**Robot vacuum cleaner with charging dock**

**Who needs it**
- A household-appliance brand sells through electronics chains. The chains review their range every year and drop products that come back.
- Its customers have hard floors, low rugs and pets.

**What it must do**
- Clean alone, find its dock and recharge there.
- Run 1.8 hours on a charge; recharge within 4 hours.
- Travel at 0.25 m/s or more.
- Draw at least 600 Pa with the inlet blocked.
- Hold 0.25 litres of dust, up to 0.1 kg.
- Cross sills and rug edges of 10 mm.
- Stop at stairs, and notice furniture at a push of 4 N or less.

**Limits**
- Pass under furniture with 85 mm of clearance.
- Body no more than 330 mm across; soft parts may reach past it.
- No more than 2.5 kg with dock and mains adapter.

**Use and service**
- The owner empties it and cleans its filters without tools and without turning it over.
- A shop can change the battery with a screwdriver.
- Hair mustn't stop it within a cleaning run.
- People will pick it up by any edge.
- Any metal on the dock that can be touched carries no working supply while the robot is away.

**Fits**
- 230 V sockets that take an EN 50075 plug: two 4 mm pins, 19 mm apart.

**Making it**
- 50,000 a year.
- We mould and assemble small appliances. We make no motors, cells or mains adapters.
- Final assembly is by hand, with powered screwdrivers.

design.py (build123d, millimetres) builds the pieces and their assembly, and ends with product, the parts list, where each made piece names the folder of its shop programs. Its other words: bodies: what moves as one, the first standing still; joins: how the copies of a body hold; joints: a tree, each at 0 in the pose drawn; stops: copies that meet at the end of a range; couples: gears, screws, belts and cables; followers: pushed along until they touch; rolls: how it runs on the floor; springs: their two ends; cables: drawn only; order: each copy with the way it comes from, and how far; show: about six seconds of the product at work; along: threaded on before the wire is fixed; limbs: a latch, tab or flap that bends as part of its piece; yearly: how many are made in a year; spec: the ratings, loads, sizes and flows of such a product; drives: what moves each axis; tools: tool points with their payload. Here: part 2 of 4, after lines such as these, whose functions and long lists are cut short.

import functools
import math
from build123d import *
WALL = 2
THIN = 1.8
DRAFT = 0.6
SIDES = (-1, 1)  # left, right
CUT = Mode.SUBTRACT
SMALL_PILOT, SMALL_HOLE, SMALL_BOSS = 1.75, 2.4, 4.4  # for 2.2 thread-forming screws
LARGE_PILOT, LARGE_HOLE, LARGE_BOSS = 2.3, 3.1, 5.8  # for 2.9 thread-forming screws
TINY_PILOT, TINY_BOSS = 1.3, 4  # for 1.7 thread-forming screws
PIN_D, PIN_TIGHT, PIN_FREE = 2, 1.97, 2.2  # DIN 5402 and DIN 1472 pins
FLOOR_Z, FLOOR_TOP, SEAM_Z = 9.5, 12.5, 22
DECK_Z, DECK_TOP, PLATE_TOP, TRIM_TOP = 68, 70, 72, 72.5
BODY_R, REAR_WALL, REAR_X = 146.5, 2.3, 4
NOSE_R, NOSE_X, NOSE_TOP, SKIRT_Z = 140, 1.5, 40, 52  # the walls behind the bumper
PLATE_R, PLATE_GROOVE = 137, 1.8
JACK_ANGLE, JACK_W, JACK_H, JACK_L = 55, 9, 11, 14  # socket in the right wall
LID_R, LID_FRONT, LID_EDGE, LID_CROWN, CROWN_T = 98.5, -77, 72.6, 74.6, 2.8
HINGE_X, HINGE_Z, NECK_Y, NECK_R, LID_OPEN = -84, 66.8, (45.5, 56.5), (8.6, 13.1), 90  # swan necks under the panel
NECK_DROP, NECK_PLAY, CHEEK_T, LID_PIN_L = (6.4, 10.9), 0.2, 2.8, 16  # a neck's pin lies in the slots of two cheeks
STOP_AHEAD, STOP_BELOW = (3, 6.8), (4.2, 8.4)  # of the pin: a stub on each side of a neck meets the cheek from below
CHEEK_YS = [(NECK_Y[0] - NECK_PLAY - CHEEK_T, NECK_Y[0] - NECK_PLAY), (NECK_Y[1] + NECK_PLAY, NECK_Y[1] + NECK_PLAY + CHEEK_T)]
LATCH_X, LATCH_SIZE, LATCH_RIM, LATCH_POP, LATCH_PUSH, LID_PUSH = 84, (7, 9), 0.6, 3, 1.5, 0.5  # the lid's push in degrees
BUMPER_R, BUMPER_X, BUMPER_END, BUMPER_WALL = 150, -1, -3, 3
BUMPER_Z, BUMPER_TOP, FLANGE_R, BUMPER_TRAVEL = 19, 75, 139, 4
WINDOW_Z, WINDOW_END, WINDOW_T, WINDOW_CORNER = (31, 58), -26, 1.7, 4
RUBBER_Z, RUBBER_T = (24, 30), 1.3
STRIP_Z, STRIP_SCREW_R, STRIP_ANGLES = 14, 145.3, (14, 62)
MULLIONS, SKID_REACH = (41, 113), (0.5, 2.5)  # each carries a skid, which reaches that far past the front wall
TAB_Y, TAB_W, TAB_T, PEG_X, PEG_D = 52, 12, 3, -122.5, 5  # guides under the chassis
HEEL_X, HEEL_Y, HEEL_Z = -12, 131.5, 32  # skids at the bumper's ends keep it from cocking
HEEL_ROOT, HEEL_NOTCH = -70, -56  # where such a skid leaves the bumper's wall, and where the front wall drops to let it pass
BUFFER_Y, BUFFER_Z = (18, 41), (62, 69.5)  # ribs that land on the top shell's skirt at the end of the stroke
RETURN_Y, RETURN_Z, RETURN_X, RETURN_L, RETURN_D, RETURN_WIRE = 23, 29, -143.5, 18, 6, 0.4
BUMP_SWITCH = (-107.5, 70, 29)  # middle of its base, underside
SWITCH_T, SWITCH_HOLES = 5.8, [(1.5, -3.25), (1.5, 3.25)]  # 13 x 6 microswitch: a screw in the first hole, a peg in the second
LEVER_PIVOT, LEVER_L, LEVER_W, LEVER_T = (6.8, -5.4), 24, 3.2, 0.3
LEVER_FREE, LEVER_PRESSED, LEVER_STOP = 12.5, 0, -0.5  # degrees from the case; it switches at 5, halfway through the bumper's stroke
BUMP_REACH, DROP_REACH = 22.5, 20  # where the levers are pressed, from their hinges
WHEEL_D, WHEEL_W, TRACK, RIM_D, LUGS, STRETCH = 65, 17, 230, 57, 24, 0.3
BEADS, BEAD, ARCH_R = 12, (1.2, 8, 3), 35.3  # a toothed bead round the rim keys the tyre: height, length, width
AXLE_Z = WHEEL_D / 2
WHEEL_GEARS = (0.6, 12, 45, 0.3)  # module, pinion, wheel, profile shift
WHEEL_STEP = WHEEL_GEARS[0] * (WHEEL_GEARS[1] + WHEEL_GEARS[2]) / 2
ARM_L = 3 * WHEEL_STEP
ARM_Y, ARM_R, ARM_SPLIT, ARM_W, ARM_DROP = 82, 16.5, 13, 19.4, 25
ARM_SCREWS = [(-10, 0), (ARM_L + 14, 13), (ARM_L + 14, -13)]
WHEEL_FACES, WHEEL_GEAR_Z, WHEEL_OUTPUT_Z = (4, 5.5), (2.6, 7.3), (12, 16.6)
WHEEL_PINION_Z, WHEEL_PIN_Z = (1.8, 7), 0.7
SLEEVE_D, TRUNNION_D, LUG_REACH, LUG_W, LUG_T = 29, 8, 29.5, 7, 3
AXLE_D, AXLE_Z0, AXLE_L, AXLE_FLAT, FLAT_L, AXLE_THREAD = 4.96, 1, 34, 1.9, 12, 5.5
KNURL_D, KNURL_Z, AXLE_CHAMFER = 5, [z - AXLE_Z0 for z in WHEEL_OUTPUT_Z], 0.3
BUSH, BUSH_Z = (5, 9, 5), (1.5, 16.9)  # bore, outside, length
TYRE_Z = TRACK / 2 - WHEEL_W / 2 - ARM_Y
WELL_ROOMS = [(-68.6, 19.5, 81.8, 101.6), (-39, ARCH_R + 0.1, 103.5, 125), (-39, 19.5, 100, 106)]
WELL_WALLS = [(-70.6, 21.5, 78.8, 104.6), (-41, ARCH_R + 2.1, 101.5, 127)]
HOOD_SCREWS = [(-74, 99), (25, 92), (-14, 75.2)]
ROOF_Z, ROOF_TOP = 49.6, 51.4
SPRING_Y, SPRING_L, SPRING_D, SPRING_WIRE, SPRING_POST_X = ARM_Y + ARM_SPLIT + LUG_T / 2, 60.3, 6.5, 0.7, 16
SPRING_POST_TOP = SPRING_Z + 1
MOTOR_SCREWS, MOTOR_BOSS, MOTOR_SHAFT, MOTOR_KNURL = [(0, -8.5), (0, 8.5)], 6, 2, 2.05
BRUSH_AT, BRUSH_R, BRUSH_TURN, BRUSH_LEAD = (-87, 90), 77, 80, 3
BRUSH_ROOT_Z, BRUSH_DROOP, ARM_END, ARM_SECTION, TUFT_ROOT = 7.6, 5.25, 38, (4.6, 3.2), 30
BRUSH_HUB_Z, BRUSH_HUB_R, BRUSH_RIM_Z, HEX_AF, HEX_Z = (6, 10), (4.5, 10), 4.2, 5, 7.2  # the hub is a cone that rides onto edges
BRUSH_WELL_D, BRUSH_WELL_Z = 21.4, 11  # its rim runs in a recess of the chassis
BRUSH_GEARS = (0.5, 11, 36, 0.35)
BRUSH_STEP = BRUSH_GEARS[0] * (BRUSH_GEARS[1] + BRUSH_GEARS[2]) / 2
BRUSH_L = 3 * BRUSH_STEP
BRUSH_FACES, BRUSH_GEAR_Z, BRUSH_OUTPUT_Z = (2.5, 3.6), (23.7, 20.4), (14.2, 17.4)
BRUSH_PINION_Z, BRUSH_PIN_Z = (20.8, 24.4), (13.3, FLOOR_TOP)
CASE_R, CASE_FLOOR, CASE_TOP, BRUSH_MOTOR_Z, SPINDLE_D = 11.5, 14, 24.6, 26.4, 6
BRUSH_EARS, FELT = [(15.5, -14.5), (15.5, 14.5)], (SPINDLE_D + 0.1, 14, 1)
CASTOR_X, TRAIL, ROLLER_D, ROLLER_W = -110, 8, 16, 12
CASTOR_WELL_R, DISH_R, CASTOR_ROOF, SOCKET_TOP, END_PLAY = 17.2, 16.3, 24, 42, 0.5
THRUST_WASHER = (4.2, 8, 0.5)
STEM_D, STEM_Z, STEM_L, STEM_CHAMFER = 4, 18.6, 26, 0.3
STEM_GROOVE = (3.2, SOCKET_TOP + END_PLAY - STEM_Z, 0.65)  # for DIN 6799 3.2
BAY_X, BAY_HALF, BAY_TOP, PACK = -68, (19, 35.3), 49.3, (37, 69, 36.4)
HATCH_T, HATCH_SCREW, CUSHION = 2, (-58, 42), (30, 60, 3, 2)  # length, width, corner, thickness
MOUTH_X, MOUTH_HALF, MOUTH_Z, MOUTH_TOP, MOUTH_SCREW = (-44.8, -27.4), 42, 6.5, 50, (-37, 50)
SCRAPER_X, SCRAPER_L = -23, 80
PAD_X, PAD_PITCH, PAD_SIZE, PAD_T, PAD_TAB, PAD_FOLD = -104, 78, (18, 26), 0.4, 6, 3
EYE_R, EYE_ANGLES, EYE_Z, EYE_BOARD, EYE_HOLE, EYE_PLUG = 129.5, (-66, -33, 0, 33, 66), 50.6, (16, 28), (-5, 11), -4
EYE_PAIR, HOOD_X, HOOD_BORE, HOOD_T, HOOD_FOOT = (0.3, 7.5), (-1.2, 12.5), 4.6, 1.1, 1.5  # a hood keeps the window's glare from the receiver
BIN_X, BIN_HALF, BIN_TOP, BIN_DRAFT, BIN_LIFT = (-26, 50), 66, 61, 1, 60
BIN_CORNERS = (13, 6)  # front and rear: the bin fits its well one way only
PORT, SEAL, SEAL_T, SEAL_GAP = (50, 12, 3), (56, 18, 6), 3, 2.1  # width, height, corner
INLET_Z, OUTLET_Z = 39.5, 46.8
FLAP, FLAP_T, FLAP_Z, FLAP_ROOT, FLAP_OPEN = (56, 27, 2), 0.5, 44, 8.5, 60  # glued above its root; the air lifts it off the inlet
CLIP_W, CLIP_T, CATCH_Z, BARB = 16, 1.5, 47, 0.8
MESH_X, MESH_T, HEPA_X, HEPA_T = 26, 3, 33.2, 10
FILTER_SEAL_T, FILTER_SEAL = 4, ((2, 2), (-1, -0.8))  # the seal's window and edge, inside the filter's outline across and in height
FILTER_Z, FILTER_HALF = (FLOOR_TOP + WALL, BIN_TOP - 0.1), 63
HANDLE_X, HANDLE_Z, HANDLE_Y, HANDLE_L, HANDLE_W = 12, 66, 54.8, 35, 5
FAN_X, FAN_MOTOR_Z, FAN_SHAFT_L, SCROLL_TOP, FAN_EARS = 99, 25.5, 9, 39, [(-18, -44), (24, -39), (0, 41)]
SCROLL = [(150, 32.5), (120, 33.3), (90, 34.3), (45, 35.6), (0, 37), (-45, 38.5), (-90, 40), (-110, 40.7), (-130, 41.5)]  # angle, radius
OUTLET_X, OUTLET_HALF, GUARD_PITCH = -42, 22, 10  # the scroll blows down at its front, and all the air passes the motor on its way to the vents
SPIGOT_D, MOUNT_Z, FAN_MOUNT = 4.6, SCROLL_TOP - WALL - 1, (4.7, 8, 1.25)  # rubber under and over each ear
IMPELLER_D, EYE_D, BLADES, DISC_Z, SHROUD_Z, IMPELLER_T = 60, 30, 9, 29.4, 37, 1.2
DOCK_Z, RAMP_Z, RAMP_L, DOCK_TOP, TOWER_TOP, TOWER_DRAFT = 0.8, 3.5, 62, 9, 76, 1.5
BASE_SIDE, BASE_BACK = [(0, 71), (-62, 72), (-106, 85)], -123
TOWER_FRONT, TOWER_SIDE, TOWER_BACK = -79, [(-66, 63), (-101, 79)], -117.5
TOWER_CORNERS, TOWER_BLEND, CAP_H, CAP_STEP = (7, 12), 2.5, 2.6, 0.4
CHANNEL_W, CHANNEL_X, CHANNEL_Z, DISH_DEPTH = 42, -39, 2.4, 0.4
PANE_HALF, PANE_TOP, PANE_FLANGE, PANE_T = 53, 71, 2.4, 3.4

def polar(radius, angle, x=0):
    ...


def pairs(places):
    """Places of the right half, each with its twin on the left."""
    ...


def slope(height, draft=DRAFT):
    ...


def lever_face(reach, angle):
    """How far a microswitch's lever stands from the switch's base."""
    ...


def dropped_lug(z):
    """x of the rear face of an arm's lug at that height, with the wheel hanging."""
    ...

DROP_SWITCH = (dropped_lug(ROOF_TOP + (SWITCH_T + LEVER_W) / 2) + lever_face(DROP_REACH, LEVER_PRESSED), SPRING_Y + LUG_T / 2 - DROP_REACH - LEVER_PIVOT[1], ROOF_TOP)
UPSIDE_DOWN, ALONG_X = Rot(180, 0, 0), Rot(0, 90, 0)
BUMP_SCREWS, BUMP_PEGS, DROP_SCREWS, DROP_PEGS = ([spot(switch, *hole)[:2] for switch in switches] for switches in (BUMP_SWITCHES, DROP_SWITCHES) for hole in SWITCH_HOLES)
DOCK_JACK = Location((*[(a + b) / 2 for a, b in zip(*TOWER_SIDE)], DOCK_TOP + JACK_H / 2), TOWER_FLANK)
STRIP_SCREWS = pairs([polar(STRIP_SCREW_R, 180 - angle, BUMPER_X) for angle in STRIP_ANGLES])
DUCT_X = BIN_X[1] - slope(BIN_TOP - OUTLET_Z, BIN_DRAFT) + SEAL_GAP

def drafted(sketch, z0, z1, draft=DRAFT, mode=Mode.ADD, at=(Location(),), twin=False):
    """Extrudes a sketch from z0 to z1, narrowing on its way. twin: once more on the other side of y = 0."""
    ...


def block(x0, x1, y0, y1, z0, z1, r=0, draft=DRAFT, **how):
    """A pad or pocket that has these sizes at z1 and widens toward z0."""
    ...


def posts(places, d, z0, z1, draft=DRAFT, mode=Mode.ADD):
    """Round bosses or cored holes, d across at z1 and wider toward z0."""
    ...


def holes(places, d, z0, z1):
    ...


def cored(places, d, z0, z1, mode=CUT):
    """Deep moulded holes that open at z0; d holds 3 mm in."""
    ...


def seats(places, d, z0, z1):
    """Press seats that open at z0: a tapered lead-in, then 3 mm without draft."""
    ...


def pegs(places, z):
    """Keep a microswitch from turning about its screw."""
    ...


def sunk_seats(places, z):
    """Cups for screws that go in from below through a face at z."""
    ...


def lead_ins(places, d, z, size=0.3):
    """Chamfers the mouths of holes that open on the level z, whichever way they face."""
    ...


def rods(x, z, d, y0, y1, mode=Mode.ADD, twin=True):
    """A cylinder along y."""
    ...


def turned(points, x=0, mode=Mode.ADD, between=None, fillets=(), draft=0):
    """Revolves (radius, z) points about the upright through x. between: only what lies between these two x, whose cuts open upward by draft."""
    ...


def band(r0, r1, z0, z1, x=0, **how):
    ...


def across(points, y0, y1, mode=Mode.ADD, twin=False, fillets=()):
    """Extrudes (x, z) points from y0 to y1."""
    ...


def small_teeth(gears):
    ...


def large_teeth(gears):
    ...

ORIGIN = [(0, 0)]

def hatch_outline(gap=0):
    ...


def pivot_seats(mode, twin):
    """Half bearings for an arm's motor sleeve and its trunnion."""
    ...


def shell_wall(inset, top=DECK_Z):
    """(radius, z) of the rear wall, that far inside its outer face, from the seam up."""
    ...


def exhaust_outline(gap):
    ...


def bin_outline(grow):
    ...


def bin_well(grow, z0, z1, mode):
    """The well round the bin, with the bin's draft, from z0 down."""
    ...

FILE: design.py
def make_lid():
    underside = LID_EDGE - WALL
    with BuildPart() as lid:
        with BuildSketch(Plane.XZ):
            with BuildLine():
                TangentArc((0, LID_CROWN), (LID_R, LID_EDGE), tangent=(1, 0))
                TangentArc((0, LID_CROWN - CROWN_T), (LID_R, underside), tangent=(1, 0))
                Line((0, LID_CROWN), (0, LID_CROWN - CROWN_T))
                Line((LID_R, LID_EDGE), (LID_R, underside))
            make_face()
        revolve(axis=Axis.Z)
        fillet(lid.edges().filter_by(GeomType.CIRCLE).filter_by(lambda edge: edge.length > 600), 0.9)
        block(-120, LID_FRONT, -100, 100, DECK_Z, BUMPER_TOP, draft=0, mode=CUT)
        rods(HINGE_X, HINGE_Z, 2 * NECK_R[0], -LID_R, LID_R, CUT, twin=False)  # its front edge clears the ring as it swings
        high, low = (-drop for drop in NECK_DROP)
        with BuildSketch(mode=Mode.PRIVATE) as neck:
            Circle(NECK_R[1])
            Circle(NECK_R[0], mode=CUT)
            Polygon((0, low), (20, low), (20, underside + 1 - HINGE_Z), (0, underside + 1 - HINGE_Z), align=None, mode=Mode.INTERSECT)
            Polygon((-2.7, 0), (-STOP_AHEAD[0], -STOP_BELOW[0]), (-STOP_AHEAD[1], -STOP_BELOW[0]), (-STOP_AHEAD[1], -STOP_BELOW[1]), (-1, low), (7, low), (7, high), (2.7, high), (2.7, 0), align=None)
            with Locations((NECK_R[1] - 2, underside + 1 - HINGE_Z)):  # a tongue spreads its load into the lid
                Polygon((0, 0), (0, -2.6), (26, -0.4), (26, 0), align=None)
            Circle(2.8)
            Circle(PIN_TIGHT / 2, mode=CUT)
            with Locations((-0.8, -7.2)):  # cores the knee
                Circle(1.5, mode=CUT)
        for side in SIDES:
            extrude(neck.sketch.moved(Location((HINGE_X, side * NECK_Y[0], HINGE_Z), (90, 0, 0))), NECK_Y[1] - NECK_Y[0], dir=(0, side, 0))
            with Locations(Location((HINGE_X, side * NECK_Y[1], HINGE_Z), (90 * side, 0, 0))):
                Cone(PIN_D / 2 + 0.3, PIN_TIGHT / 2, 0.4, align=(Align.CENTER, Align.CENTER, Align.MIN), mode=CUT)
        stub = [(HINGE_X - STOP_AHEAD[u], HINGE_Z - STOP_BELOW[v]) for u, v in ((0, 0), (1, 0), (1, 1), (0, 1))]
        across(stub, CHEEK_YS[0][0] + NECK_PLAY, CHEEK_YS[1][1] - NECK_PLAY, twin=True)
        shoulder = DECK_Z + LATCH_RIM + LATCH_PUSH  # meets the latch's rim when the lid is pushed to open it
        block(LATCH_X - 2, LATCH_X + 2, -4.5, 4.5, underside + 1, shoulder, draft=0)
        with BuildSketch(Plane.YZ.offset(LATCH_X)):  # the latch's strike
            arrow = [(0.6, DECK_Z - 3.5), (1.5, DECK_Z - 1.8), (0.9, DECK_Z - 1.8), (0.9, DECK_Z - 0.6), (1.5, DECK_Z), (1.5, shoulder)]
            Polygon(*arrow, *[(-y, z) for y, z in reversed(arrow)], align=None)
        extrude(amount=2, both=True)
    return lid.part


def make_exhaust_cover():
    with BuildPart() as cover:
        turned([*shell_wall(0), *shell_wall(REAR_WALL)[::-1]])
        extrude(exhaust_outline(0), 15, mode=Mode.INTERSECT)
        with BuildPart(mode=Mode.PRIVATE) as flange:
            turned([*shell_wall(REAR_WALL), *shell_wall(REAR_WALL + 1.4)[::-1]])
            extrude(exhaust_outline(3.5), 15, mode=Mode.INTERSECT)
        add(flange.part)
    return cover.part


def make_battery_hatch():
    with BuildPart() as hatch:
        drafted(hatch_outline(), FLOOR_Z, FLOOR_Z + HATCH_T, 0)
        sunk_seats(pairs([HATCH_SCREW]), FLOOR_Z)
        block(-0.6, 0.6, -BAY_HALF[1] + 3, BAY_HALF[1] - 3, FLOOR_Z + HATCH_T, FLOOR_TOP + 0.2, draft=0, at=[Pos(BAY_X + end * (BAY_HALF[0] - 0.6), 0) for end in SIDES])
    return hatch.part


def make_battery_pad():
    with BuildPart() as pad:
        with BuildSketch():
            RectangleRounded(*CUSHION[:3])
        extrude(amount=CUSHION[3])
    return pad.part


def mouth_chimney(inset, z0, mode):
    top = MOUTH_TOP - inset * 2
    with BuildPart() as chimney:
        lean = inset + slope(top - FLOOR_Z)
        block(MOUTH_X[0] + lean, MOUTH_X[1] - lean, -50, 50, z0, top)
        with BuildSketch(Plane.YZ):
            foot, head = MOUTH_HALF - inset, SEAL[0] / 2 + 3 - inset
            Polygon((-foot, z0), (foot, z0), (foot - 0.2, FLOOR_TOP), (head, top), (-head, top), (0.2 - foot, FLOOR_TOP), align=None)
        extrude(amount=-60, mode=Mode.INTERSECT)
    add(chimney.part, mode=mode)


def port(z, x0, x1, mode):
    """An air port along x."""
    with BuildSketch(Plane.YZ.offset(x0)) as window:
        with Locations((0, z)):
            RectangleRounded(*PORT)
    extrude(window.sketch, x1 - x0, mode=mode)


def make_mouth():
    with BuildPart() as mouth:
        block(MOUTH_X[0] - 1.7, SCRAPER_X + 5, -MOUTH_SCREW[1] - 5, MOUTH_SCREW[1] + 5, FLOOR_Z, MOUTH_Z, 4, 10)
        across([(MOUTH_X[0] - 3, FLOOR_Z), (MOUTH_X[0] + 0.6, MOUTH_Z), (MOUTH_X[0] - 3, MOUTH_Z)], -60, 60, CUT)  # its front lip rides over edges
        mouth_chimney(0, FLOOR_Z, Mode.ADD)
        mouth_chimney(1.6, MOUTH_Z, CUT)
        port(INLET_Z, MOUTH_X[1] - 3, MOUTH_X[1], CUT)
        block(SCRAPER_X - 2.6, SCRAPER_X + 2.6, -SCRAPER_L / 2 - 0.2, SCRAPER_L / 2 + 0.2, FLOOR_Z, FLOOR_Z - 1.5, draft=0, mode=CUT)
        block(SCRAPER_X - 0.8, SCRAPER_X + 0.8, -SCRAPER_L / 2 - 0.2, SCRAPER_L / 2 + 0.2, FLOOR_Z, MOUTH_Z, draft=0, mode=CUT)
        sunk_seats(pairs([MOUTH_SCREW]), MOUTH_Z)
    return mouth.part


SCRAPER_SECTION = [(-2.5, 0), (-2.5, -1.5), (-0.7, -1.5), (-0.4, 1 - FLOOR_Z), (0.4, 1 - FLOOR_Z), (0.7, -1.5), (2.5, -1.5), (2.5, 0)]


def make_scraper():
    with BuildPart() as scraper:
        across(SCRAPER_SECTION, -SCRAPER_L / 2, SCRAPER_L / 2)
    return scraper.part


def make_air_seal():
    with BuildPart() as seal:
        with BuildSketch():
            RectangleRounded(*SEAL)
            RectangleRounded(*PORT, mode=CUT)
        extrude(amount=SEAL_T)
    return seal.part


def make_charging_pad(folded=True):
    """Its face is z = 0; two tabs rise through the floor and are folded over it."""
    x, top, t = PAD_SIZE[0] / 2, FLOOR_TOP - FLOOR_Z + PAD_T, PAD_T
    with BuildPart() as pad:
        block(-x + 0.8, x - 0.8, -PAD_SIZE[1] / 2, PAD_SIZE[1] / 2, 0, t, 1, 0)
        for end in SIDES:
            tip = [(x + 0.1, top + t), (x - PAD_FOLD, top + t), (x - PAD_FOLD, top), (x + 0.1 - t, top)] if folded else [(x + 0.1, top + t + PAD_FOLD - 0.3), (x + 0.1 - t, top + t + PAD_FOLD - 0.3)]
            points = [(0, 0), (x + 0.1, 0), *tip, (x + 0.1 - t, t), (0, t)]
            across([(end * u, v) for u, v in points], -PAD_TAB / 2, PAD_TAB / 2, fillets=[(1, 2 * t), (-2, t)])
    return pad.part


def hood_channels(mode):
    block(HOOD_X[0], HOOD_X[1] + 1, EYE_PAIR[1] - HOOD_BORE / 2, EYE_PAIR[1] + HOOD_BORE / 2, 0, HOOD_BORE, mode=mode, twin=True)


def make_obstacle_hood():
    half, back = HOOD_BORE / 2 + HOOD_T, HOOD_X[0] - HOOD_T
    with BuildPart() as hood:
        block(-EYE_BOARD[0] / 2, back + 0.5, -EYE_BOARD[1] / 2, EYE_BOARD[1] / 2, 0, HOOD_FOOT, 1.5, 0)
        block(back, HOOD_X[1], EYE_PAIR[1] - half, EYE_PAIR[1] + half, 0, HOOD_BORE + HOOD_T, twin=True)
        hood_channels(CUT)
        holes(pairs([EYE_HOLE]), SMALL_HOLE, 0, HOOD_FOOT)
    return hood.part


# ---- Bumper
BUMPER_SPAN = (-200, BUMPER_END)
STRIP_R = NOSE_R + BUMPER_TRAVEL  # the strip's inner edge follows the nose: room for a blow from any side, and the stop that takes it
PUSHER_X = BUMP_SWITCH[0] - lever_face(BUMP_REACH, LEVER_PRESSED) - BUMPER_TRAVEL
PUSHER_Y = BUMP_SWITCH[1] - LEVER_PIVOT[1] - BUMP_REACH


def rounded_ends(z, corner, gap=0):
    """Trims a band round the bumper to its ends."""
    end, low, high = WINDOW_END - gap, z[0] + gap - 0.01, z[1] - gap + 0.01
    across([(-200, low), (end, low), (end, high), (-200, high)], -200, 200, Mode.INTERSECT, fillets=[(1, corner - gap), (2, corner - gap)])


def window_band(gap):
    low, high = WINDOW_Z[0] + gap, WINDOW_Z[1] - gap
    with BuildPart() as window:
        turned([(BUMPER_R - WINDOW_T, low + 0.15), (BUMPER_R, low), (BUMPER_R, high), (BUMPER_R - WINDOW_T, high - 0.15)], BUMPER_X)
        rounded_ends(WINDOW_Z, WINDOW_CORNER, gap)
    return window.part


def make_bumper():
    inner = BUMPER_R - BUMPER_WALL
    with BuildPart() as bumper:
        with BuildPart(mode=Mode.PRIVATE) as fittings:
            for x, y in STRIP_SCREWS:
                block(-BUMPER_Z - 6.3, -BUMPER_Z, y - 2.2, y + 2.2, x - 16, x + 2.2, at=[ALONG_X])
            band(0, STRIP_R + 0.2, 0, BUMPER_TOP, NOSE_X, mode=CUT)
            with Locations(*[Location((x, y, RETURN_Z), (0, -90, 0)) for x, y in pairs([(RETURN_X, RETURN_Y)])]):
                Cone(RETURN_D / 2 + 0.2, RETURN_D / 2 + 0.4, 6, align=(Align.CENTER, Align.CENTER, Align.MIN))
            with Locations(*[Location((x, y, RETURN_Z), (0, 90, 0)) for x, y in pairs([(RETURN_X, RETURN_Y)])]):
                Cone(2.3, 1.9, 9, align=(Align.CENTER, Align.CENTER, Align.MIN))
            z = BUMP_SWITCH[2] + SWITCH_T / 2
            block(-z - 2, 2 - z, PUSHER_Y, PUSHER_Y + THIN, -142, PUSHER_X, at=[ALONG_X], twin=True)
            for y, reach in zip(MULLIONS, SKID_REACH):  # skids: they carry the bumper on the chassis's front wall
                tip = NOSE_X - math.sqrt((NOSE_R - WALL - reach) ** 2 - y ** 2)
                root = BUMPER_X - math.sqrt(inner ** 2 - y ** 2)
                block(-NOSE_TOP - 8, -NOSE_TOP - 0.1, y - THIN / 2, y + THIN / 2, root - 3, tip, at=[ALONG_X], twin=True)
                block(-WINDOW_Z[1] - 3, 3 - WINDOW_Z[0], y - 1.2, y + 1.2, root - 3, root + 3.5, at=[ALONG_X], twin=True)
            block(-HEEL_Z - 2, -HEEL_Z - 0.1, HEEL_Y, BUMPER_R, HEEL_ROOT, HEEL_X, at=[ALONG_X], twin=True)
            for y in BUFFER_Y:
                tip = -math.sqrt(PLATE_R ** 2 - (y - THIN / 2) ** 2) - BUMPER_TRAVEL - 0.1
                block(-BUFFER_Z[1], -BUFFER_Z[0], y - THIN / 2, y + THIN / 2, tip - 9, tip, at=[ALONG_X], twin=True)
            band(0, inner + 0.5, BUMPER_Z, BUMPER_TOP, BUMPER_X, mode=Mode.INTERSECT)
        turned([(inner, BUMPER_Z), (BUMPER_R, BUMPER_Z), (BUMPER_R, BUMPER_TOP - 1.7), (FLANGE_R, BUMPER_TOP), (FLANGE_R, BUMPER_TOP - 2), (inner, BUMPER_TOP - 3.4)],
               BUMPER_X, between=BUMPER_SPAN, fillets=[(2, 1.5), (5, 1)])
        add(window_band(0), mode=CUT)
        with BuildPart(mode=Mode.PRIVATE) as apertures:
            turned([(inner - 0.5, WINDOW_Z[0] + 4.5), (BUMPER_R, WINDOW_Z[0] + 4), (BUMPER_R, WINDOW_Z[1] - 4), (inner - 0.5, WINDOW_Z[1] - 4.5)], BUMPER_X, between=(-200, WINDOW_END - 8))
            for y in MULLIONS:
                block(-200, 0, y - 2, y + 2, 0, BUMPER_TOP, draft=0, mode=CUT, twin=True)
        add(apertures.part, mode=CUT)
        add(fittings.part)
        cored(STRIP_SCREWS, SMALL_PILOT, BUMPER_Z, BUMPER_Z + 5.1)
    return bumper.part


def make_bumper_window():
    return window_band(0.2)


def make_bumper_rubber():
    low, high = RUBBER_Z
    with BuildPart() as rubber:
        turned([(BUMPER_R, low), (BUMPER_R + RUBBER_T, low + 0.4), (BUMPER_R + RUBBER_T, high - 0.4), (BUMPER_R, high)], BUMPER_X, fillets=[(1, 0.6), (2, 0.6)])
        rounded_ends(RUBBER_Z, 2.8)
    return rubber.part


def make_bumper_strip():
    web = BUMPER_Z - WALL
    with BuildPart() as strip:
        turned([(NOSE_R, web), (BUMPER_R - 2.2, web), (BUMPER_R - 2.1, STRIP_Z), (BUMPER_R - 0.4, STRIP_Z), (BUMPER_R, BUMPER_Z), (NOSE_R, BUMPER_Z)],
               BUMPER_X, between=BUMPER_SPAN, fillets=[(3, 1)], draft=DRAFT)
        band(0, STRIP_R, STRIP_Z, BUMPER_Z, NOSE_X, mode=CUT)
        with BuildPart(mode=Mode.PRIVATE) as tabs:
            block(-BUMPER_R, PEG_X + 3.8, TAB_Y - TAB_W / 2, TAB_Y + TAB_W / 2, BUMPER_Z - TAB_T, BUMPER_Z, 1, 0, twin=True)
            band(0, BUMPER_R - 1.5, STRIP_Z, BUMPER_Z, BUMPER_X, mode=Mode.INTERSECT)
        add(tabs.part)
        with BuildPart(mode=Mode.PRIVATE) as peg:
            r = PEG_D / 2
            turned([(0, BUMPER_Z - 1), (r + 0.5, BUMPER_Z - 1), (r + 0.5, BUMPER_Z), (r, BUMPER_Z), (r, SEAM_Z - 0.4), (r - 0.4, SEAM_Z), (0, SEAM_Z)], PEG_X, fillets=[(3, 0.3)])
        add([peg.part.moved(Pos(0, side * TAB_Y)) for side in SIDES])
        holes(STRIP_SCREWS, SMALL_HOLE, web, BUMPER_Z)
    return strip.part


def coil(d, wire, length):
    with BuildPart() as spring:
        band(d / 2 - wire, d / 2, 0, length)
    return spring.part


def make_bumper_spring():
    return coil(RETURN_D, RETURN_WIRE, RETURN_L)


# ---- Wheel modules
def arm_outline(radius):
    with BuildSketch() as outline:
        with Locations((ARM_L / 2, 0)):
            SlotCenterToCenter(ARM_L, 2 * radius)
    return outline.sketch


WHEEL_PINS = [(WHEEL_STEP, 0), (2 * WHEEL_STEP, 0)]
AXLE_AT = [(ARM_L, 0)]


def make_arm_case():
    with BuildPart() as case:
        drafted(arm_outline(ARM_R), ARM_SPLIT, 0)
        posts(ARM_SCREWS[1:], 5.8, ARM_SPLIT, 0)
        drafted(arm_outline(ARM_R - THIN), ARM_SPLIT, WALL, mode=CUT)
        posts(ARM_SCREWS[:1], SMALL_BOSS, WALL, ARM_SPLIT)
        for pin, z in zip(WHEEL_PINS, WHEEL_GEAR_Z):
            posts([pin], 5, WALL, z - 0.15)
        posts(AXLE_AT, BUSH[1] + 3.6, WALL, BUSH_Z[0] + BUSH[2])
        band(12.4, SLEEVE_D / 2, -3, 0)  # sleeve round the motor: the inner pivot
        seats(AXLE_AT, BUSH[1] - 0.06, BUSH_Z[0] + BUSH[2], BUSH_Z[0])
        holes(AXLE_AT, 6, 0, WALL)
        holes(WHEEL_PINS, PIN_TIGHT, WHEEL_PIN_Z, ARM_SPLIT)
        cored(ARM_SCREWS, SMALL_PILOT, ARM_SPLIT, WALL)
        holes(ORIGIN, 9.2, 0, WALL)  # passes the pinion
        holes(MOTOR_SCREWS, 2.2, 0, WALL)
    return case.part


def arm_cover(up):
    """up: the way along y in which the spring's lug points."""
    roof, bush_top = ARM_W - WALL, BUSH_Z[1] + BUSH[2]
    with BuildPart() as cover:
        drafted(arm_outline(ARM_R), ARM_SPLIT, ARM_W)
        posts(ARM_SCREWS[1:], 6, ARM_SPLIT, ARM_SPLIT + WALL, 0)
        with BuildSketch(Plane.XY.offset(ARM_SPLIT)):
            with Locations((0, up * (LUG_REACH + 13) / 2)):
                SlotCenterToCenter(LUG_REACH - 13, LUG_W, 90)
            with Locations((0, up * LUG_REACH)):
                Circle(1.25, mode=CUT)
        extrude(amount=LUG_T)
        drafted(arm_outline(ARM_R - THIN), ARM_SPLIT, roof, mode=CUT)
        posts(ARM_SCREWS[:1], 7.4, roof, ARM_SPLIT)
        for pin, z in zip(WHEEL_PINS, WHEEL_GEAR_Z):
            posts([pin], 5, roof, z + sum(WHEEL_FACES) + 0.15)
            cored([pin], PIN_D + 0.08, z + sum(WHEEL_FACES) + 0.15, ARM_W - WHEEL_PIN_Z)
        posts(AXLE_AT, BUSH[1] + 3.6, roof, bush_top + 1.1)
        posts(ORIGIN, TRUNNION_D, ARM_W, ARM_W + 3, 0)
        holes(ORIGIN, TRUNNION_D - 4, ARM_W, ARM_W + 3)
        seats(AXLE_AT, BUSH[1] - 0.06, roof, bush_top)
        holes(AXLE_AT, 6, roof, bush_top + 2)
        posts(ARM_SCREWS[:1], 4.6, ARM_W, ARM_SPLIT + WALL, mode=CUT)
        holes(ARM_SCREWS, SMALL_HOLE, ARM_SPLIT, ARM_SPLIT + WALL)
    return cover.part


def make_left_arm_cover():
    return arm_cover(1)


def make_right_arm_cover():
    return arm_cover(-1)


def compound_gear(gears, faces):
    """The wheel stands on z = 0 and the pinion on top of it; the wheel is thinned to a web."""
    wide, narrow = faces
    with BuildPart() as gear:
        drafted(large_teeth(gears), 0, wide, 0)
        band(gears[0] * (gears[1] / 2 + 2), gears[0] * (gears[2] / 2 - 4), wide * 0.55, wide, mode=CUT)
        drafted(small_teeth(gears), wide, wide + narrow, 0)
        holes(ORIGIN, PIN_D + 0.1, 0, wide + narrow)
        lead_ins(ORIGIN, PIN_D + 0.1, 0)
    return gear.part


def pinion(gears, length):
    with BuildPart() as gear:
        drafted(small_teeth(gears), 0, length, 0)
        holes(ORIGIN, MOTOR_SHAFT, 0, length)
        lead_ins(ORIGIN, MOTOR_SHAFT, 0, 0.2)
    return gear.part


def make_wheel_gear():
    return compound_gear(WHEEL_GEARS, WHEEL_FACES)


def make_wheel_pinion():
    return pinion(WHEEL_GEARS, WHEEL_PINION_Z[1] - WHEEL_PINION_Z[0])


def make_axle_gear():
    wide = WHEEL_OUTPUT_Z[1] - WHEEL_OUTPUT_Z[0]
    with BuildPart() as gear:
        drafted(large_teeth(WHEEL_GEARS), 0, wide, 0)
        band(5, 11, 2.2, wide, mode=CUT)
        holes(ORIGIN, KNURL_D - 0.1, 0, wide)
        lead_ins(ORIGIN, KNURL_D - 0.1, wide)
    return gear.part


def make_axle():
    """Knurled under the gear; a flat and an M2 thread carry the wheel."""
    with BuildPart() as axle:
        posts(ORIGIN, AXLE_D, 0, AXLE_L, 0)
        chamfer(axle.edges().filter_by(GeomType.CIRCLE), AXLE_CHAMFER)
        posts(ORIGIN, KNURL_D, *KNURL_Z, 0)
        block(AXLE_FLAT, 5, -5, 5, AXLE_L - FLAT_L, AXLE_L, draft=0, mode=CUT)
        holes(ORIGIN, 2, AXLE_L - AXLE_THREAD, AXLE_L)
        holes(ORIGIN, 1.6, AXLE_L - AXLE_THREAD - 1.5, AXLE_L)
    return axle.part


RIM_Z = (TYRE_Z, TYRE_Z + WHEEL_W / 2, TYRE_Z + WHEEL_W)


def rim_section(shrink=0):
    """(radius, z) of the rim, which is drawn both ways from its middle."""
    return [(RIM_D / 2 - shrink - slope(z - RIM_Z[1], 1.5), z) for z in RIM_Z]


def bead(mode, shrink=0):
    high, long, wide = BEAD[0] - shrink, *BEAD[1:]
    with BuildPart() as keys:
        block(RIM_D / 2 - 1, RIM_D, -long / 2, long / 2, RIM_Z[1] - wide / 2, RIM_Z[1] + wide / 2, draft=0, at=[Rot(0, 0, 360 * k / BEADS) for k in range(BEADS)])
        turned([(0, RIM_Z[1] - wide / 2), (RIM_D / 2 + high, RIM_Z[1] - wide / 2), (RIM_D / 2 + high, RIM_Z[1] + wide / 2), (0, RIM_Z[1] + wide / 2)],
               mode=Mode.INTERSECT, fillets=[(1, 0.5), (2, 0.5)])
    add(keys.part, mode=mode)


def make_wheel_hub():
    web, top, foot = AXLE_Z0 + AXLE_L, TYRE_Z + WHEEL_W, BUSH_Z[1] + BUSH[2] + 1.3
    with BuildPart() as hub:
        turned([*rim_section(), (RIM_D / 2 - 2, top), (RIM_D / 2 - 2.2, web + WALL), (1.1, web + WALL), (1.1, web), (RIM_D / 2 - 2.1, web), (RIM_D / 2 - 1.9, TYRE_Z)])
        bead(Mode.ADD)
        posts(ORIGIN, 9, web, foot)
        block(4, RIM_D / 2 - 1.5, -0.55, 0.55, web, web - 7, at=[Rot(0, 0, 60 * k) for k in range(6)])
        play = slope(web - foot) + 0.01  # at the mouth; the bore closes on the axle's end
        with BuildSketch(mode=Mode.PRIVATE) as bore:
            Circle(AXLE_D / 2 + play)
            with Locations((AXLE_FLAT + play, 0)):
                Rectangle(2, 6, align=(Align.MIN, Align.CENTER), mode=CUT)
        drafted(bore.sketch, foot, web, mode=CUT)
        lead_ins(ORIGIN, AXLE_D + 0.2, foot, 0.4)
    return hub.part


def make_tyre():
    """Two staggered rows of lugs; it is stretched over the rim's bead, which sits in its pockets."""
    top, middle = TYRE_Z + WHEEL_W, TYRE_Z + WHEEL_W / 2
    with BuildPart() as tyre:
        turned([(WHEEL_D / 2, TYRE_Z), (WHEEL_D / 2, top), *rim_section(STRETCH)[::-1]])
        bead(CUT, STRETCH)
        for z0, z1, lead in ((TYRE_Z, middle - 1, 0.25), (top, middle + 1, 0.75)):
            block(WHEEL_D / 2 - 1.6, WHEEL_D / 2 + 1, -1.5, 1.5, z0, z1, draft=0, mode=CUT, at=[Rot(0, 0, 360 * (k + lead) / LUGS) for k in range(LUGS)])
    return tyre.part


def wheel_arch(walls, radius, mode):
    """The part of the housing over the wheel: round, and drawn forward where the wheel swings."""
    front = walls[0]
    touch = polar(radius, 180 - math.degrees(math.acos(-radius / front)))
    with BuildPart() as arch:
        rods(0, AXLE_Z, 2 * radius, 95, 130, twin=False)
        across([(front, AXLE_Z), (0, AXLE_Z), (touch[0], AXLE_Z + touch[1])], 95, 130)
        block(-50, 50, walls[2] + 0.3, walls[3] - 0.3, AXLE_Z, DECK_TOP, mode=Mode.INTERSECT)
    add(arch.part, mode=mode)


def housing_rooms(mode):
    for room in (WELL_ROOMS[0], WELL_ROOMS[2]):
        block(*room, AXLE_Z, ROOF_Z, mode=mode)
    wheel_arch(WELL_ROOMS[1], ARCH_R, mode)
    pivot_seats(mode, False)


def wheel_housing(side):
    with BuildPart() as housing:
        x0, x1, y0, y1 = WELL_WALLS[0]
        block(x0 + 0.2, x1 - 0.2, y0 + 0.2, y1 - 0.2, AXLE_Z, ROOF_TOP)
        wheel_arch(WELL_WALLS[1], ARCH_R + 1.7, Mode.ADD)
        posts(HOOD_SCREWS, 8.4, AXLE_Z, AXLE_Z + WALL, 0)
        posts(DROP_SCREWS[1:], TINY_BOSS, AXLE_Z, ROOF_TOP)
        housing_rooms(CUT)
        block(-8, 0, SPRING_Y - 3.5, SPRING_Y + 0.5, ROOF_Z, AXLE_Z + ARM_R, draft=0)  # the arm's upper stop
        block(-ARM_L - LUG_W / 2 - 0.5, dropped_lug(ROOF_TOP), SPRING_Y - 2.2, SPRING_Y + 2.2, ROOF_Z, ROOF_TOP, draft=0, mode=CUT)  # its end stops the drop
        posts([(SPRING_POST_X, SPRING_Y)], SMALL_BOSS, ROOF_TOP, SPRING_POST_TOP)
        block(-20, 21, SPRING_Y - 0.8, SPRING_Y + 0.8, ROOF_TOP, ROOF_TOP + 3)  # stiffens the roof under the post
        cored([(SPRING_POST_X, SPRING_Y)], SMALL_PILOT, SPRING_POST_TOP, ROOF_TOP)
        pegs(DROP_PEGS[1:], ROOF_TOP)
        block(DROP_SWITCH[0] + 0.05, DROP_SWITCH[0] + 1.4, DROP_SWITCH[1] - 3.5, DROP_SWITCH[1] + 6, ROOF_TOP, ROOF_TOP + 1.8, draft=0)  # backs the switch
        cored(DROP_SCREWS[1:], TINY_PILOT, ROOF_TOP, ROOF_TOP - 6)
        holes(HOOD_SCREWS, LARGE_HOLE, AXLE_Z, AXLE_Z + WALL)
        if side < 0:
            mirror(about=Plane.XZ, mode=Mode.REPLACE)
    return housing.part


def make_left_wheel_housing():
    return wheel_housing(-1)


def make_right_wheel_housing():
    return wheel_housing(1)

def make_wheel_spring():
    # Its hooks go through the lug's eye and round the post; only the length between them is drawn
    return coil(SPRING_D, SPRING_WIRE, SPRING_L)


# ---- Side brushes; a drive's x runs from the brush to the motor
BRUSH_PINS = [(2 * BRUSH_STEP, 0), (BRUSH_STEP, 0)]
BRUSH_MOTOR_AT = [(BRUSH_L, 0)]


def brush_case_body(inset, z0, z1, draft, mode=Mode.ADD):
    with BuildSketch() as outline:
        with Locations((BRUSH_L / 2, 0)):
            SlotCenterToCenter(BRUSH_L, 2 * (CASE_R - inset))
    drafted(outline.sketch, z0, z1, draft, mode)
    posts(BRUSH_MOTOR_AT, 2 * (CASE_R + 1 - inset), z0, z1, draft, mode)


def brush_ears(z0, z1):
    with BuildSketch(Plane.XY.offset(z0)) as ears:
        with Locations((BRUSH_EARS[0][0], 0)):
            SlotCenterToCenter(2 * BRUSH_EARS[1][1], 5.6, 90)
        with Locations(*BRUSH_EARS):
            Circle(SMALL_HOLE / 2, mode=CUT)
    extrude(ears.sketch, z1 - z0)


def make_brush_case():
    with BuildPart() as case:
        brush_case_body(0, CASE_TOP, FLOOR_TOP, DRAFT)
        brush_ears(CASE_TOP - WALL, CASE_TOP)
        brush_case_body(1.5, CASE_TOP, CASE_FLOOR, DRAFT, CUT)
        posts(ORIGIN, SPINDLE_D + 4, FLOOR_TOP, BRUSH_WELL_Z, 0)  # nose: the spindle's bearing
        for pin, z, foot in zip(BRUSH_PINS, BRUSH_GEAR_Z, BRUSH_PIN_Z):
            posts([pin], 4.2, CASE_FLOOR, z - sum(BRUSH_FACES) - 0.1)
            holes([pin], PIN_TIGHT, foot, CASE_TOP)
        holes(ORIGIN, SPINDLE_D + 0.2, FLOOR_Z, CASE_FLOOR)
        lead_ins(ORIGIN, SPINDLE_D + 0.2, CASE_FLOOR)
    return case.part


def make_brush_cover():
    with BuildPart() as cover:
        brush_case_body(0, CASE_TOP, BRUSH_MOTOR_Z, 0)
        brush_ears(CASE_TOP, BRUSH_MOTOR_Z)
        for pin, z in zip(BRUSH_PINS, BRUSH_GEAR_Z):
            posts([pin], 4.2, CASE_TOP, z + 0.15)
        posts(ORIGIN, 6.4, CASE_TOP, BRUSH_GEAR_Z[1] + 0.6)
        cored(ORIGIN, 3.65, BRUSH_GEAR_Z[1] + 0.6, CASE_TOP - 0.4)
        holes(BRUSH_PINS, PIN_D + 0.05, FLOOR_TOP, BRUSH_PIN_Z[0] + 12.1)
        holes(BRUSH_MOTOR_AT, 7.4, CASE_TOP, BRUSH_MOTOR_Z)  # passes the pinion
        holes([(BRUSH_L, y) for _, y in MOTOR_SCREWS], 2.2, CASE_TOP, BRUSH_MOTOR_Z)
    return cover.part


def make_brush_gear():
    return compound_gear(BRUSH_GEARS, BRUSH_FACES)


def make_brush_pinion():
    return pinion(BRUSH_GEARS, BRUSH_PINION_Z[1] - BRUSH_PINION_Z[0])


def hexagon(across_flats, turn=0):
    with BuildSketch() as outline:
        RegularPolygon(across_flats / 2, 6, major_radius=False, rotation=turn)
    return outline.sketch


def make_brush_spindle():
    low, high = BRUSH_OUTPUT_Z
    with BuildPart() as spindle:
        drafted(large_teeth(BRUSH_GEARS), low, high, 0)
        band(3.5, 7, low + 1.8, high, mode=CUT)
        posts(ORIGIN, 3.35, high, CASE_TOP - 0.6)
        posts(ORIGIN, SPINDLE_D - 0.1, low, BRUSH_HUB_Z[1])
        drafted(hexagon(HEX_AF), BRUSH_HUB_Z[1], HEX_Z)
        cored(ORIGIN, SMALL_PILOT, HEX_Z, low + 1)
    return spindle.part


BRISTLES = [Rot(0, 0, 120 * k) * Pos(0, 0, BRUSH_ROOT_Z) * Rot(0, BRUSH_DROOP, 0) for k in range(3)]


def make_tuft():
    """A flat fan of nylon bristles, in five bundles."""
    # Its tips are set downward; it is drawn straight, as the floor bends it
    with BuildPart() as tuft:
        with BuildSketch():
            Polygon((TUFT_ROOT, -1.2), (ARM_END, -1.2), (ARM_END + 5, -2.3), (BRUSH_R, -7), (BRUSH_R, 7), (ARM_END + 5, 2.3), (ARM_END, 1.2), (TUFT_ROOT, 1.2), align=None)
            for k in (-3, -1, 1, 3):
                Polygon((BRUSH_R - 18, k * 0.9), (BRUSH_R, k * 1.4 - 0.15), (BRUSH_R, k * 1.4 + 0.15), align=None, mode=CUT)
        extrude(amount=0.5, both=True)
    return tuft.part


def make_brush_hub():
    (low, high), (tip, rim) = BRUSH_HUB_Z, BRUSH_HUB_R
    with BuildPart() as arm:
        with BuildSketch(Plane.YZ.offset(tip)):
            RectangleRounded(*ARM_SECTION, 1)
        extrude(amount=ARM_END - tip)
        add(make_tuft(), mode=CUT)
    with BuildPart() as gussets:
        block(tip, rim, -ARM_SECTION[0] / 2, ARM_SECTION[0] / 2, BRUSH_ROOT_Z - 0.8, high, draft=0, at=[Rot(0, 0, 120 * k) for k in range(3)])
        band(0, rim, 0, high, mode=Mode.INTERSECT)
    with BuildPart() as hub:
        turned([(1.2, low), (2.4, low), (2.5, BRUSH_RIM_Z), (tip, BRUSH_RIM_Z), (rim, FLOOR_Z), (rim, high), (1.2, high)], fillets=[(3, 2)])
        add([gussets.part, *[arm.part.moved(place) for place in BRISTLES]])
        turned([(4.8, HEX_Z - 0.6), (7.4, HEX_Z + 1.6), (7.5, high), (4.7, high)], mode=CUT)
        drafted(hexagon(HEX_AF + 0.06, -BRUSH_LEAD), high, HEX_Z, mode=CUT)
    return hub.part


def washer(bore, outside, thickness):
    with BuildPart() as ring:
        band(bore / 2, outside / 2, 0, thickness)
    return ring.part


def make_felt_washer():
    return washer(*FELT)


# ---- Castor
def roller_pocket(grow, z0, z1, mode):
    """Open at the rear, where the roller trails."""
    block(TRAIL - ROLLER_D / 2 - 0.6 - grow, DISH_R + 2 + grow, -ROLLER_W / 2 - 0.2 - 1.7 * grow, ROLLER_W / 2 + 0.2 + 1.7 * grow, z0, z1, 1, mode=mode)


def castor_dish(inset, mode):
    turned([(0, 5.3 + inset), (DISH_R - 4.4 - inset / 2, 5.3 + inset), (DISH_R - 0.2 - inset, FLOOR_Z + inset / 2), (DISH_R - inset, STEM_Z), (0, STEM_Z)], mode=mode)


def make_castor_fork():
    shoulder = CASTOR_ROOF - THRUST_WASHER[2]
    with BuildPart() as fork:
        castor_dish(0, Mode.ADD)
        with BuildPart(mode=Mode.PRIVATE) as hollow:
            castor_dish(1.6, Mode.ADD)
            roller_pocket(1.5, 0, STEM_Z, CUT)
        add(hollow.part, mode=CUT)
        posts(ORIGIN, 7.6, 6, shoulder)
        roller_pocket(0, 5, ROLLER_D + 0.8, CUT)
        holes(ORIGIN, STEM_D - 0.06, STEM_Z, shoulder)
        lead_ins(ORIGIN, STEM_D - 0.06, shoulder)
        rods(TRAIL, ROLLER_D / 2, PIN_TIGHT, 0, 16, CUT)
    return fork.part


def make_castor_roller():
    r, half = ROLLER_D / 2, ROLLER_W / 2
    with BuildPart() as roller:
        with BuildSketch(Plane.XZ):
            with BuildLine():
                ThreePointArc((r - 1.2, -half), (r, 0), (r - 1.2, half))
                Polyline((r - 1.2, half), (5.2, half), (5, 1), (3, 1), (2.8, half), (PIN_FREE / 2, half), (PIN_FREE / 2, -half), (2.8, -half), (3, -1), (5, -1), (5.2, -half), (r - 1.2, -half))
            make_face()
        revolve(axis=Axis.Z)
    return roller.part


def make_castor_stem():
    d, z, wide = STEM_GROOVE
    with BuildPart() as stem:
        posts(ORIGIN, STEM_D, 0, STEM_L, 0)
        chamfer(stem.edges().filter_by(GeomType.CIRCLE), STEM_CHAMFER)
        band(d / 2, STEM_D, z, z + wide, mode=CUT)
    return stem.part


# ---- Bin and filters
def bin_port(end, mode, reach=1):
    """The port in the front (0) or rear (1) wall."""
    x0, x1 = (BIN_X[0] - reach, BIN_X[0] + WALL + 0.6) if end == 0 else (BIN_X[1] - WALL - 0.6, BIN_X[1] + reach)
    port((INLET_Z, OUTLET_Z)[end], x0, x1, mode)


CLIP_Y = BIN_HALF - CLIP_T  # inner face of the cover's clips, at their root
LEDGE_Y = CLIP_Y - 0.2 - slope(BIN_TOP - CATCH_Z, BIN_DRAFT)


def make_bin():
    half = CLIP_W / 2
    with BuildPart() as tub:
        bin_well(0, BIN_TOP, FLOOR_TOP, Mode.ADD)
        chamfer(tub.faces().sort_by(Axis.Z)[0].edges(), 1)
        bin_well(-WALL, BIN_TOP, FILTER_Z[0], CUT)
        for x in (MESH_X - 1.5, HEPA_X + HEPA_T + 0.5):  # ribs that hold the filters
            block(x, x + 1, FILTER_HALF - 3, BIN_HALF - 1.6, FILTER_Z[0], BIN_TOP - 3, draft=0.5, twin=True)
            block(x, x + 1, -FILTER_HALF, FILTER_HALF, FILTER_Z[0], FILTER_Z[0] + 2.5, draft=0)
        # the end walls step in for the cover's clips, which catch under a ledge outside
        block(HANDLE_X - half - 3, HANDLE_X + half + 3, CLIP_Y - 3.2, CLIP_Y - 0.4, FILTER_Z[0], BIN_TOP, draft=BIN_DRAFT, twin=True)
        block(HANDLE_X - half - 1, HANDLE_X + half + 1, CLIP_Y - 0.2, BIN_HALF + 2, FLOOR_TOP, BIN_TOP, draft=BIN_DRAFT, mode=CUT, twin=True)
        block(HANDLE_X - half - 0.6, HANDLE_X + half + 0.6, LEDGE_Y - BARB - 0.2, BIN_HALF + 2, FLOOR_TOP, CATCH_Z, draft=BIN_DRAFT, mode=CUT, twin=True)
        for end in (0, 1):
            bin_port(end, CUT)
    return tub.part


def make_bin_cover():
    top, catch, tip = BIN_TOP + WALL, CATCH_Z - 0.2, CATCH_Z - 5
    with BuildPart() as clip:  # a nail under its tip lifts it off
        with BuildSketch(Plane.YZ):
            Polygon((CLIP_Y, BIN_TOP), (LEDGE_Y + 0.2, catch), (LEDGE_Y - BARB, catch), (LEDGE_Y - BARB, catch - 0.4), (CLIP_Y, catch - 2.6), (CLIP_Y + 0.1, tip),
                    (BIN_HALF - 0.3, tip), (BIN_HALF, BIN_TOP), align=None)
        extrude(amount=CLIP_W, both=True)
        block(0.2 - CLIP_W / 2, CLIP_W / 2 - 0.2, CLIP_Y - 5, CLIP_Y + 5, BIN_TOP, tip, mode=Mode.INTERSECT)
    with BuildPart() as cover:
        drafted(bin_outline(0), BIN_TOP, top, 0)
        for x in (BIN_X[0] + WALL + 0.2, BIN_X[1] - WALL - 1.6):
            block(x, x + 1.4, BIN_CORNERS[0] - BIN_HALF, BIN_HALF - BIN_CORNERS[0], BIN_TOP, BIN_TOP - 2.8, draft=0)
        add([clip.part.moved(Location((HANDLE_X, 0, 0), turn)) for turn in (0, 180)])
        block(HANDLE_X - 3, HANDLE_X + 3, HANDLE_Y + 0.3, HANDLE_Y + 3.1, top, HANDLE_Z + 3, 0.5, twin=True)
        rods(HANDLE_X, HANDLE_Z, PIN_TIGHT, HANDLE_Y, HANDLE_Y + 4, CUT)
    return cover.part


def make_bin_handle():
    """About its pivot; it folds flat either way."""
    r = HANDLE_Z - BIN_TOP - WALL - 0.05
    with BuildPart() as handle:
        across([(-HANDLE_L, -r), (r, -r), (r, r), (-HANDLE_L, r)], -HANDLE_Y, HANDLE_Y, fillets=[(0, 1.5), (1, r - 0.05), (2, r - 0.05), (3, 1.5)])
        block(HANDLE_W - HANDLE_L, 10, HANDLE_W - HANDLE_Y, HANDLE_Y - HANDLE_W, -r, r, 5, 0, mode=CUT)
        rods(0, 0, PIN_FREE, 0, HANDLE_Y, CUT)
    return handle.part


def make_bin_flap():
    with BuildPart() as flap:
        with BuildSketch():
            RectangleRounded(*FLAP)
        extrude(amount=FLAP_T)
    return flap.part


FILTER_H = FILTER_Z[1] - FILTER_Z[0]


def filter_corners(inset, lower):
    """In a filter's own plane, about its middle; they follow the bin's draft."""
    low, wide, high = FILTER_HALF - inset, FILTER_HALF + slope(FILTER_H, BIN_DRAFT) - inset, FILTER_H / 2 - lower
    return [(-low, -high), (low, -high), (wide, high), (-wide, high)]


def filter_outline(inset=0, lower=0):
    with BuildSketch() as outline:
        Polygon(*filter_corners(inset, lower), align=None)
    return outline.sketch


def make_filter_seal():
    with BuildPart() as seal:
        drafted(filter_outline(*FILTER_SEAL[1]), 0, FILTER_SEAL_T, 0)
        drafted(filter_outline(*FILTER_SEAL[0]), 0, FILTER_SEAL_T, 0, CUT)
    return seal.part


def make_mesh():
    with BuildPart() as mesh:
        drafted(filter_outline(2, 2), MESH_T / 2 - 0.15, MESH_T / 2 + 0.15, 0)
    return mesh.part


def make_mesh_frame():
    with BuildPart() as frame:
        drafted(filter_outline(), 0, MESH_T, 0)
        block(-18.5, 18.5, 4 - FILTER_H / 2, FILTER_H / 2 - 4, 0, MESH_T, 2, 0, mode=CUT, at=[Pos(40 * k, 0) for k in (-1, 0, 1)])
        add(make_mesh(), mode=CUT)
    return frame.part


def make_hepa_filter():
    pleats = 30
    folds = [(FILTER_HALF - 1) * (k / pleats - 1) for k in range(2 * pleats + 1)]
    with BuildPart() as hepa:
        drafted(filter_outline(), 0, HEPA_T, 0)
        drafted(filter_outline(2, 2), 0, HEPA_T, 0, CUT)
        zigzag = [(x, 0.5 + (HEPA_T - 2.5) * (k % 2)) for k, x in enumerate(folds)]
        across(zigzag + [(x, z + 1.5) for x, z in reversed(zigzag)], 1 - FILTER_H / 2, FILTER_H / 2 - 1)
    return hepa.part


# ---- Fan, about its axis
def scroll_outline(grow, z=0):
    turn = [polar(radius + grow, angle - 1.8 * grow * (k == 0)) for k, (angle, radius) in enumerate(SCROLL)]
    with BuildSketch(Plane.XY.offset(z)) as outline:
        with BuildLine():
            for k in range(0, len(turn) - 1, 2):
                ThreePointArc(*turn[k:k + 3])
            Polyline(turn[-1], (OUTLET_X - grow, -OUTLET_HALF - grow), (OUTLET_X - grow, OUTLET_HALF + grow), turn[0])
        make_face()
    return outline.sketch


def fan_ears(z0, z1):
    with BuildSketch(Plane.XY.offset(z0)) as ears:
        for x, y in FAN_EARS:
            with Locations((x * 0.9, y * 0.9)):
                SlotCenterToCenter(math.hypot(x, y) * 0.2, 9, math.degrees(math.atan2(y, x)))
        with Locations(*FAN_EARS):
            Circle(SPIGOT_D / 2 + 0.15, mode=CUT)
    extrude(ears.sketch, z1 - z0)


def make_fan_scroll():
    floor = FAN_MOTOR_Z + THIN
    with BuildPart() as scroll:
        loft([scroll_outline(THIN - 0.2, FAN_MOTOR_Z), scroll_outline(THIN, SCROLL_TOP)], ruled=True)
        fan_ears(SCROLL_TOP - WALL, SCROLL_TOP)
        loft([scroll_outline(-0.2, floor), scroll_outline(0, SCROLL_TOP)], ruled=True, mode=CUT)
        block(OUTLET_X + 0.8, -31.5, 0.5 - OUTLET_HALF, 16.5, FAN_MOTOR_Z, floor, 1, 0, mode=CUT)  # outlet, down into the channel round the motor
        holes(ORIGIN, MOTOR_BOSS + 0.1, FAN_MOTOR_Z, floor)
        holes(MOTOR_SCREWS, 2.2, FAN_MOTOR_Z, floor)
    return scroll.part


DUCT_FRONT = DUCT_X - FAN_X


def make_fan_cover():
    top = SCROLL_TOP + THIN
    with BuildPart() as cover:
        extrude(scroll_outline(THIN, SCROLL_TOP), THIN, dir=(0, 0, 1))
        fan_ears(SCROLL_TOP, top)
        block(DUCT_FRONT + THIN + 0.2, 0, -PORT[0] / 2 - WALL, PORT[0] / 2 + WALL, SCROLL_TOP, top, draft=0)  # floor of the duct
        holes(ORIGIN, EYE_D + 3.6, SCROLL_TOP, top)
    return cover.part


def duct_body(grow, z0, z1, mode):
    half = PORT[0] / 2 + grow
    with BuildSketch() as outline:
        with BuildLine():
            Polyline((0, half), (DUCT_FRONT + THIN - grow / 2, half), (DUCT_FRONT + THIN - grow / 2, -half), (0, -half))
            ThreePointArc((0, -half), (half, 0), (0, half))
        make_face()
    drafted(outline.sketch, z0, z1, mode=mode)


def make_fan_duct():
    floor, roof = SCROLL_TOP + THIN, OUTLET_Z + PORT[1] / 2
    with BuildPart() as duct:
        duct_body(THIN, floor, roof + THIN, Mode.ADD)
        across([(DUCT_FRONT, OUTLET_Z - SEAL[1] / 2), (DUCT_FRONT + THIN - 0.1, OUTLET_Z - SEAL[1] / 2), (DUCT_FRONT + THIN, floor),
                (DUCT_FRONT + THIN - 0.3, OUTLET_Z + SEAL[1] / 2), (DUCT_FRONT, OUTLET_Z + SEAL[1] / 2)], -SEAL[0] / 2 - 0.2, SEAL[0] / 2 + 0.2)
        with BuildSketch(Plane.YZ):
            side = [(SEAL[0] / 2, OUTLET_Z - SEAL[1] / 2), (SEAL[0] / 2 + 0.2, floor), (SEAL[0] / 2, OUTLET_Z + SEAL[1] / 2)]
            Polygon(*side, *[(-y, z) for y, z in reversed(side)], align=None)
        extrude(amount=60, both=True, mode=Mode.INTERSECT)
        duct_body(0, floor, roof, CUT)
        port(OUTLET_Z, DUCT_FRONT, DUCT_FRONT + THIN + 0.3, CUT)
        block(DUCT_FRONT, DUCT_FRONT + THIN + 0.3, -0.7, 0.7, floor, roof, draft=0, twin=True, at=[Pos(0, GUARD_PITCH * k) for k in (0.5, 1.5)])  # keep fingers out
    return duct.part


def make_impeller():
    """Turns clockwise, seen from above; its blades are swept back, and their noses centre the shroud. The welded pair is balanced."""
    top, shaft_end = DISC_Z + IMPELLER_T, FAN_MOTOR_Z + FAN_SHAFT_L
    with BuildPart() as impeller:
        turned([(0, DISC_Z), (IMPELLER_D / 2, DISC_Z), (IMPELLER_D / 2, top), (5, top), (3, top + 1.5), (2.4, shaft_end + 1.3), (0, shaft_end + 1.3)])
        with BuildSketch(mode=Mode.PRIVATE) as blade:
            with BuildLine(mode=Mode.PRIVATE) as camber:
                ThreePointArc(polar(EYE_D / 2 - 1, 0), polar(22, 36), polar(IMPELLER_D / 2 - 0.8, 62))
            SlotArc(camber.edge(), IMPELLER_T + 0.2)
        drafted(blade.sketch, top, SHROUD_Z + 2.2, 1, at=[Rot(0, 0, 360 * k / BLADES) for k in range(BLADES)])
        band(EYE_D / 2 - 0.02, IMPELLER_D / 2, SHROUD_Z, SHROUD_Z + 3, mode=CUT)
        seats(ORIGIN, MOTOR_SHAFT, DISC_Z, shaft_end)  # blind: the shaft's end sets its height
    return impeller.part


def make_impeller_shroud():
    r, top = EYE_D / 2, SHROUD_Z + IMPELLER_T
    with BuildPart() as shroud:
        turned([(r, SHROUD_Z), (IMPELLER_D / 2, SHROUD_Z), (IMPELLER_D / 2, top), (r + IMPELLER_T, top), (r + IMPELLER_T, top + 2.2), (r, top + 2.2)], fillets=[(0, 1)])
    return shroud.part


def make_fan_mount():
    return washer(*FAN_MOUNT)


# ---- Dock
def base_outline(inset=0):
    front, waist, back = BASE_SIDE
    with BuildSketch() as outline:
        with BuildLine():
            Polyline((back[0], -back[1]), (waist[0], -waist[1]), (front[0], -front[1]), front, waist, back)
            ThreePointArc(back, (BASE_BACK, 0), (back[0], -back[1]))
        make_face()
        for corner, radius in ((front, 18), (waist, 60), (back, 15)):
            fillet([outline.vertices().sort_by_distance((x, y, 0))[0] for x, y in pairs([corner])], radius)
        if inset:
            offset(amount=-inset)
    return outline.sketch


def base_body(inset, mode):
    """The ramp with the castor's channel."""
    with BuildPart() as body:
        drafted(base_outline(inset), DOCK_Z, DOCK_TOP - inset, 6)
        across([(-RAMP_L, DOCK_TOP - inset), (0, RAMP_Z - inset), (0, DOCK_TOP), (-RAMP_L, DOCK_TOP + 1)], -100, 100, CUT)
        with BuildSketch(mode=Mode.PRIVATE) as channel:
            with Locations((0, 0)):
                SlotCenterToCenter(-2 * CHANNEL_X, CHANNEL_W + 2 * inset + 2)
        drafted(channel.sketch, DOCK_TOP, CHANNEL_Z - inset, 12, CUT)
        if not inset:
            deck, ramp = (body.faces().sort_by_distance(place)[0] for place in ((TOWER_FRONT, 0, DOCK_TOP), (CHANNEL_X, PAD_PITCH / 2, DOCK_TOP)))
            fillet([edge for face in (deck, ramp) for edge in face.edges() if not (edge in deck.edges() and edge in ramp.edges())], 0.5)
    add(body.part, mode=mode)


def tower_outline(inset=0):
    front, back = TOWER_SIDE
    with BuildSketch() as outline:
        with BuildLine():
            ThreePointArc((front[0], -front[1]), (TOWER_FRONT, 0), front)
            ThreePointArc((back[0], -back[1]), (TOWER_BACK, 0), back)
            for side in SIDES:
                Line((front[0], side * front[1]), (back[0], side * back[1]))
        make_face()
        for corner, radius in zip(TOWER_SIDE, TOWER_CORNERS):
            fillet([outline.vertices().sort_by_distance((x, y, 0))[0] for x, y in pairs([corner])], radius)
        if inset:
            offset(amount=-inset)
    return outline.sketch


def tower_kerbs():
    """The blend round the tower's foot, which locates it, and the kerb that backs its window."""
    top = DOCK_TOP + TOWER_BLEND
    with BuildPart() as blend:
        drafted(tower_outline(-TOWER_BLEND - 1.5), DOCK_TOP - 1, DOCK_TOP, 0)
        drafted(tower_outline(-0.9), DOCK_TOP, top, 0)
        fillet(blend.faces().filter_by_position(Axis.Z, DOCK_TOP - 0.01, DOCK_TOP + 0.01)[0].inner_wires()[0].edges(), TOWER_BLEND - 0.1)
        drafted(tower_outline(-0.3), top, DOCK_TOP - 1, 3, CUT)
        drafted(base_outline(), DOCK_Z, top, 6, Mode.INTERSECT)
        block(-1, 6, -JACK_W / 2 - 1.5, JACK_W / 2 + 1.5, DOCK_TOP, top, draft=0, mode=CUT, at=[Pos(0, 0, -DOCK_JACK.position.Z) * DOCK_JACK])
        block(-200, 0, -100, 100, DOCK_TOP, top, draft=0, mode=Mode.INTERSECT)
    with BuildPart() as backing:
        drafted(tower_outline(PANE_T + 0.2), DOCK_TOP, top, 3)
        drafted(tower_outline(PANE_T + 1.8), DOCK_TOP, top, 0, CUT)
        block(-90, -60, -PANE_HALF, PANE_HALF, DOCK_TOP, top, draft=0, mode=Mode.INTERSECT)
    return [blend.part, backing.part]
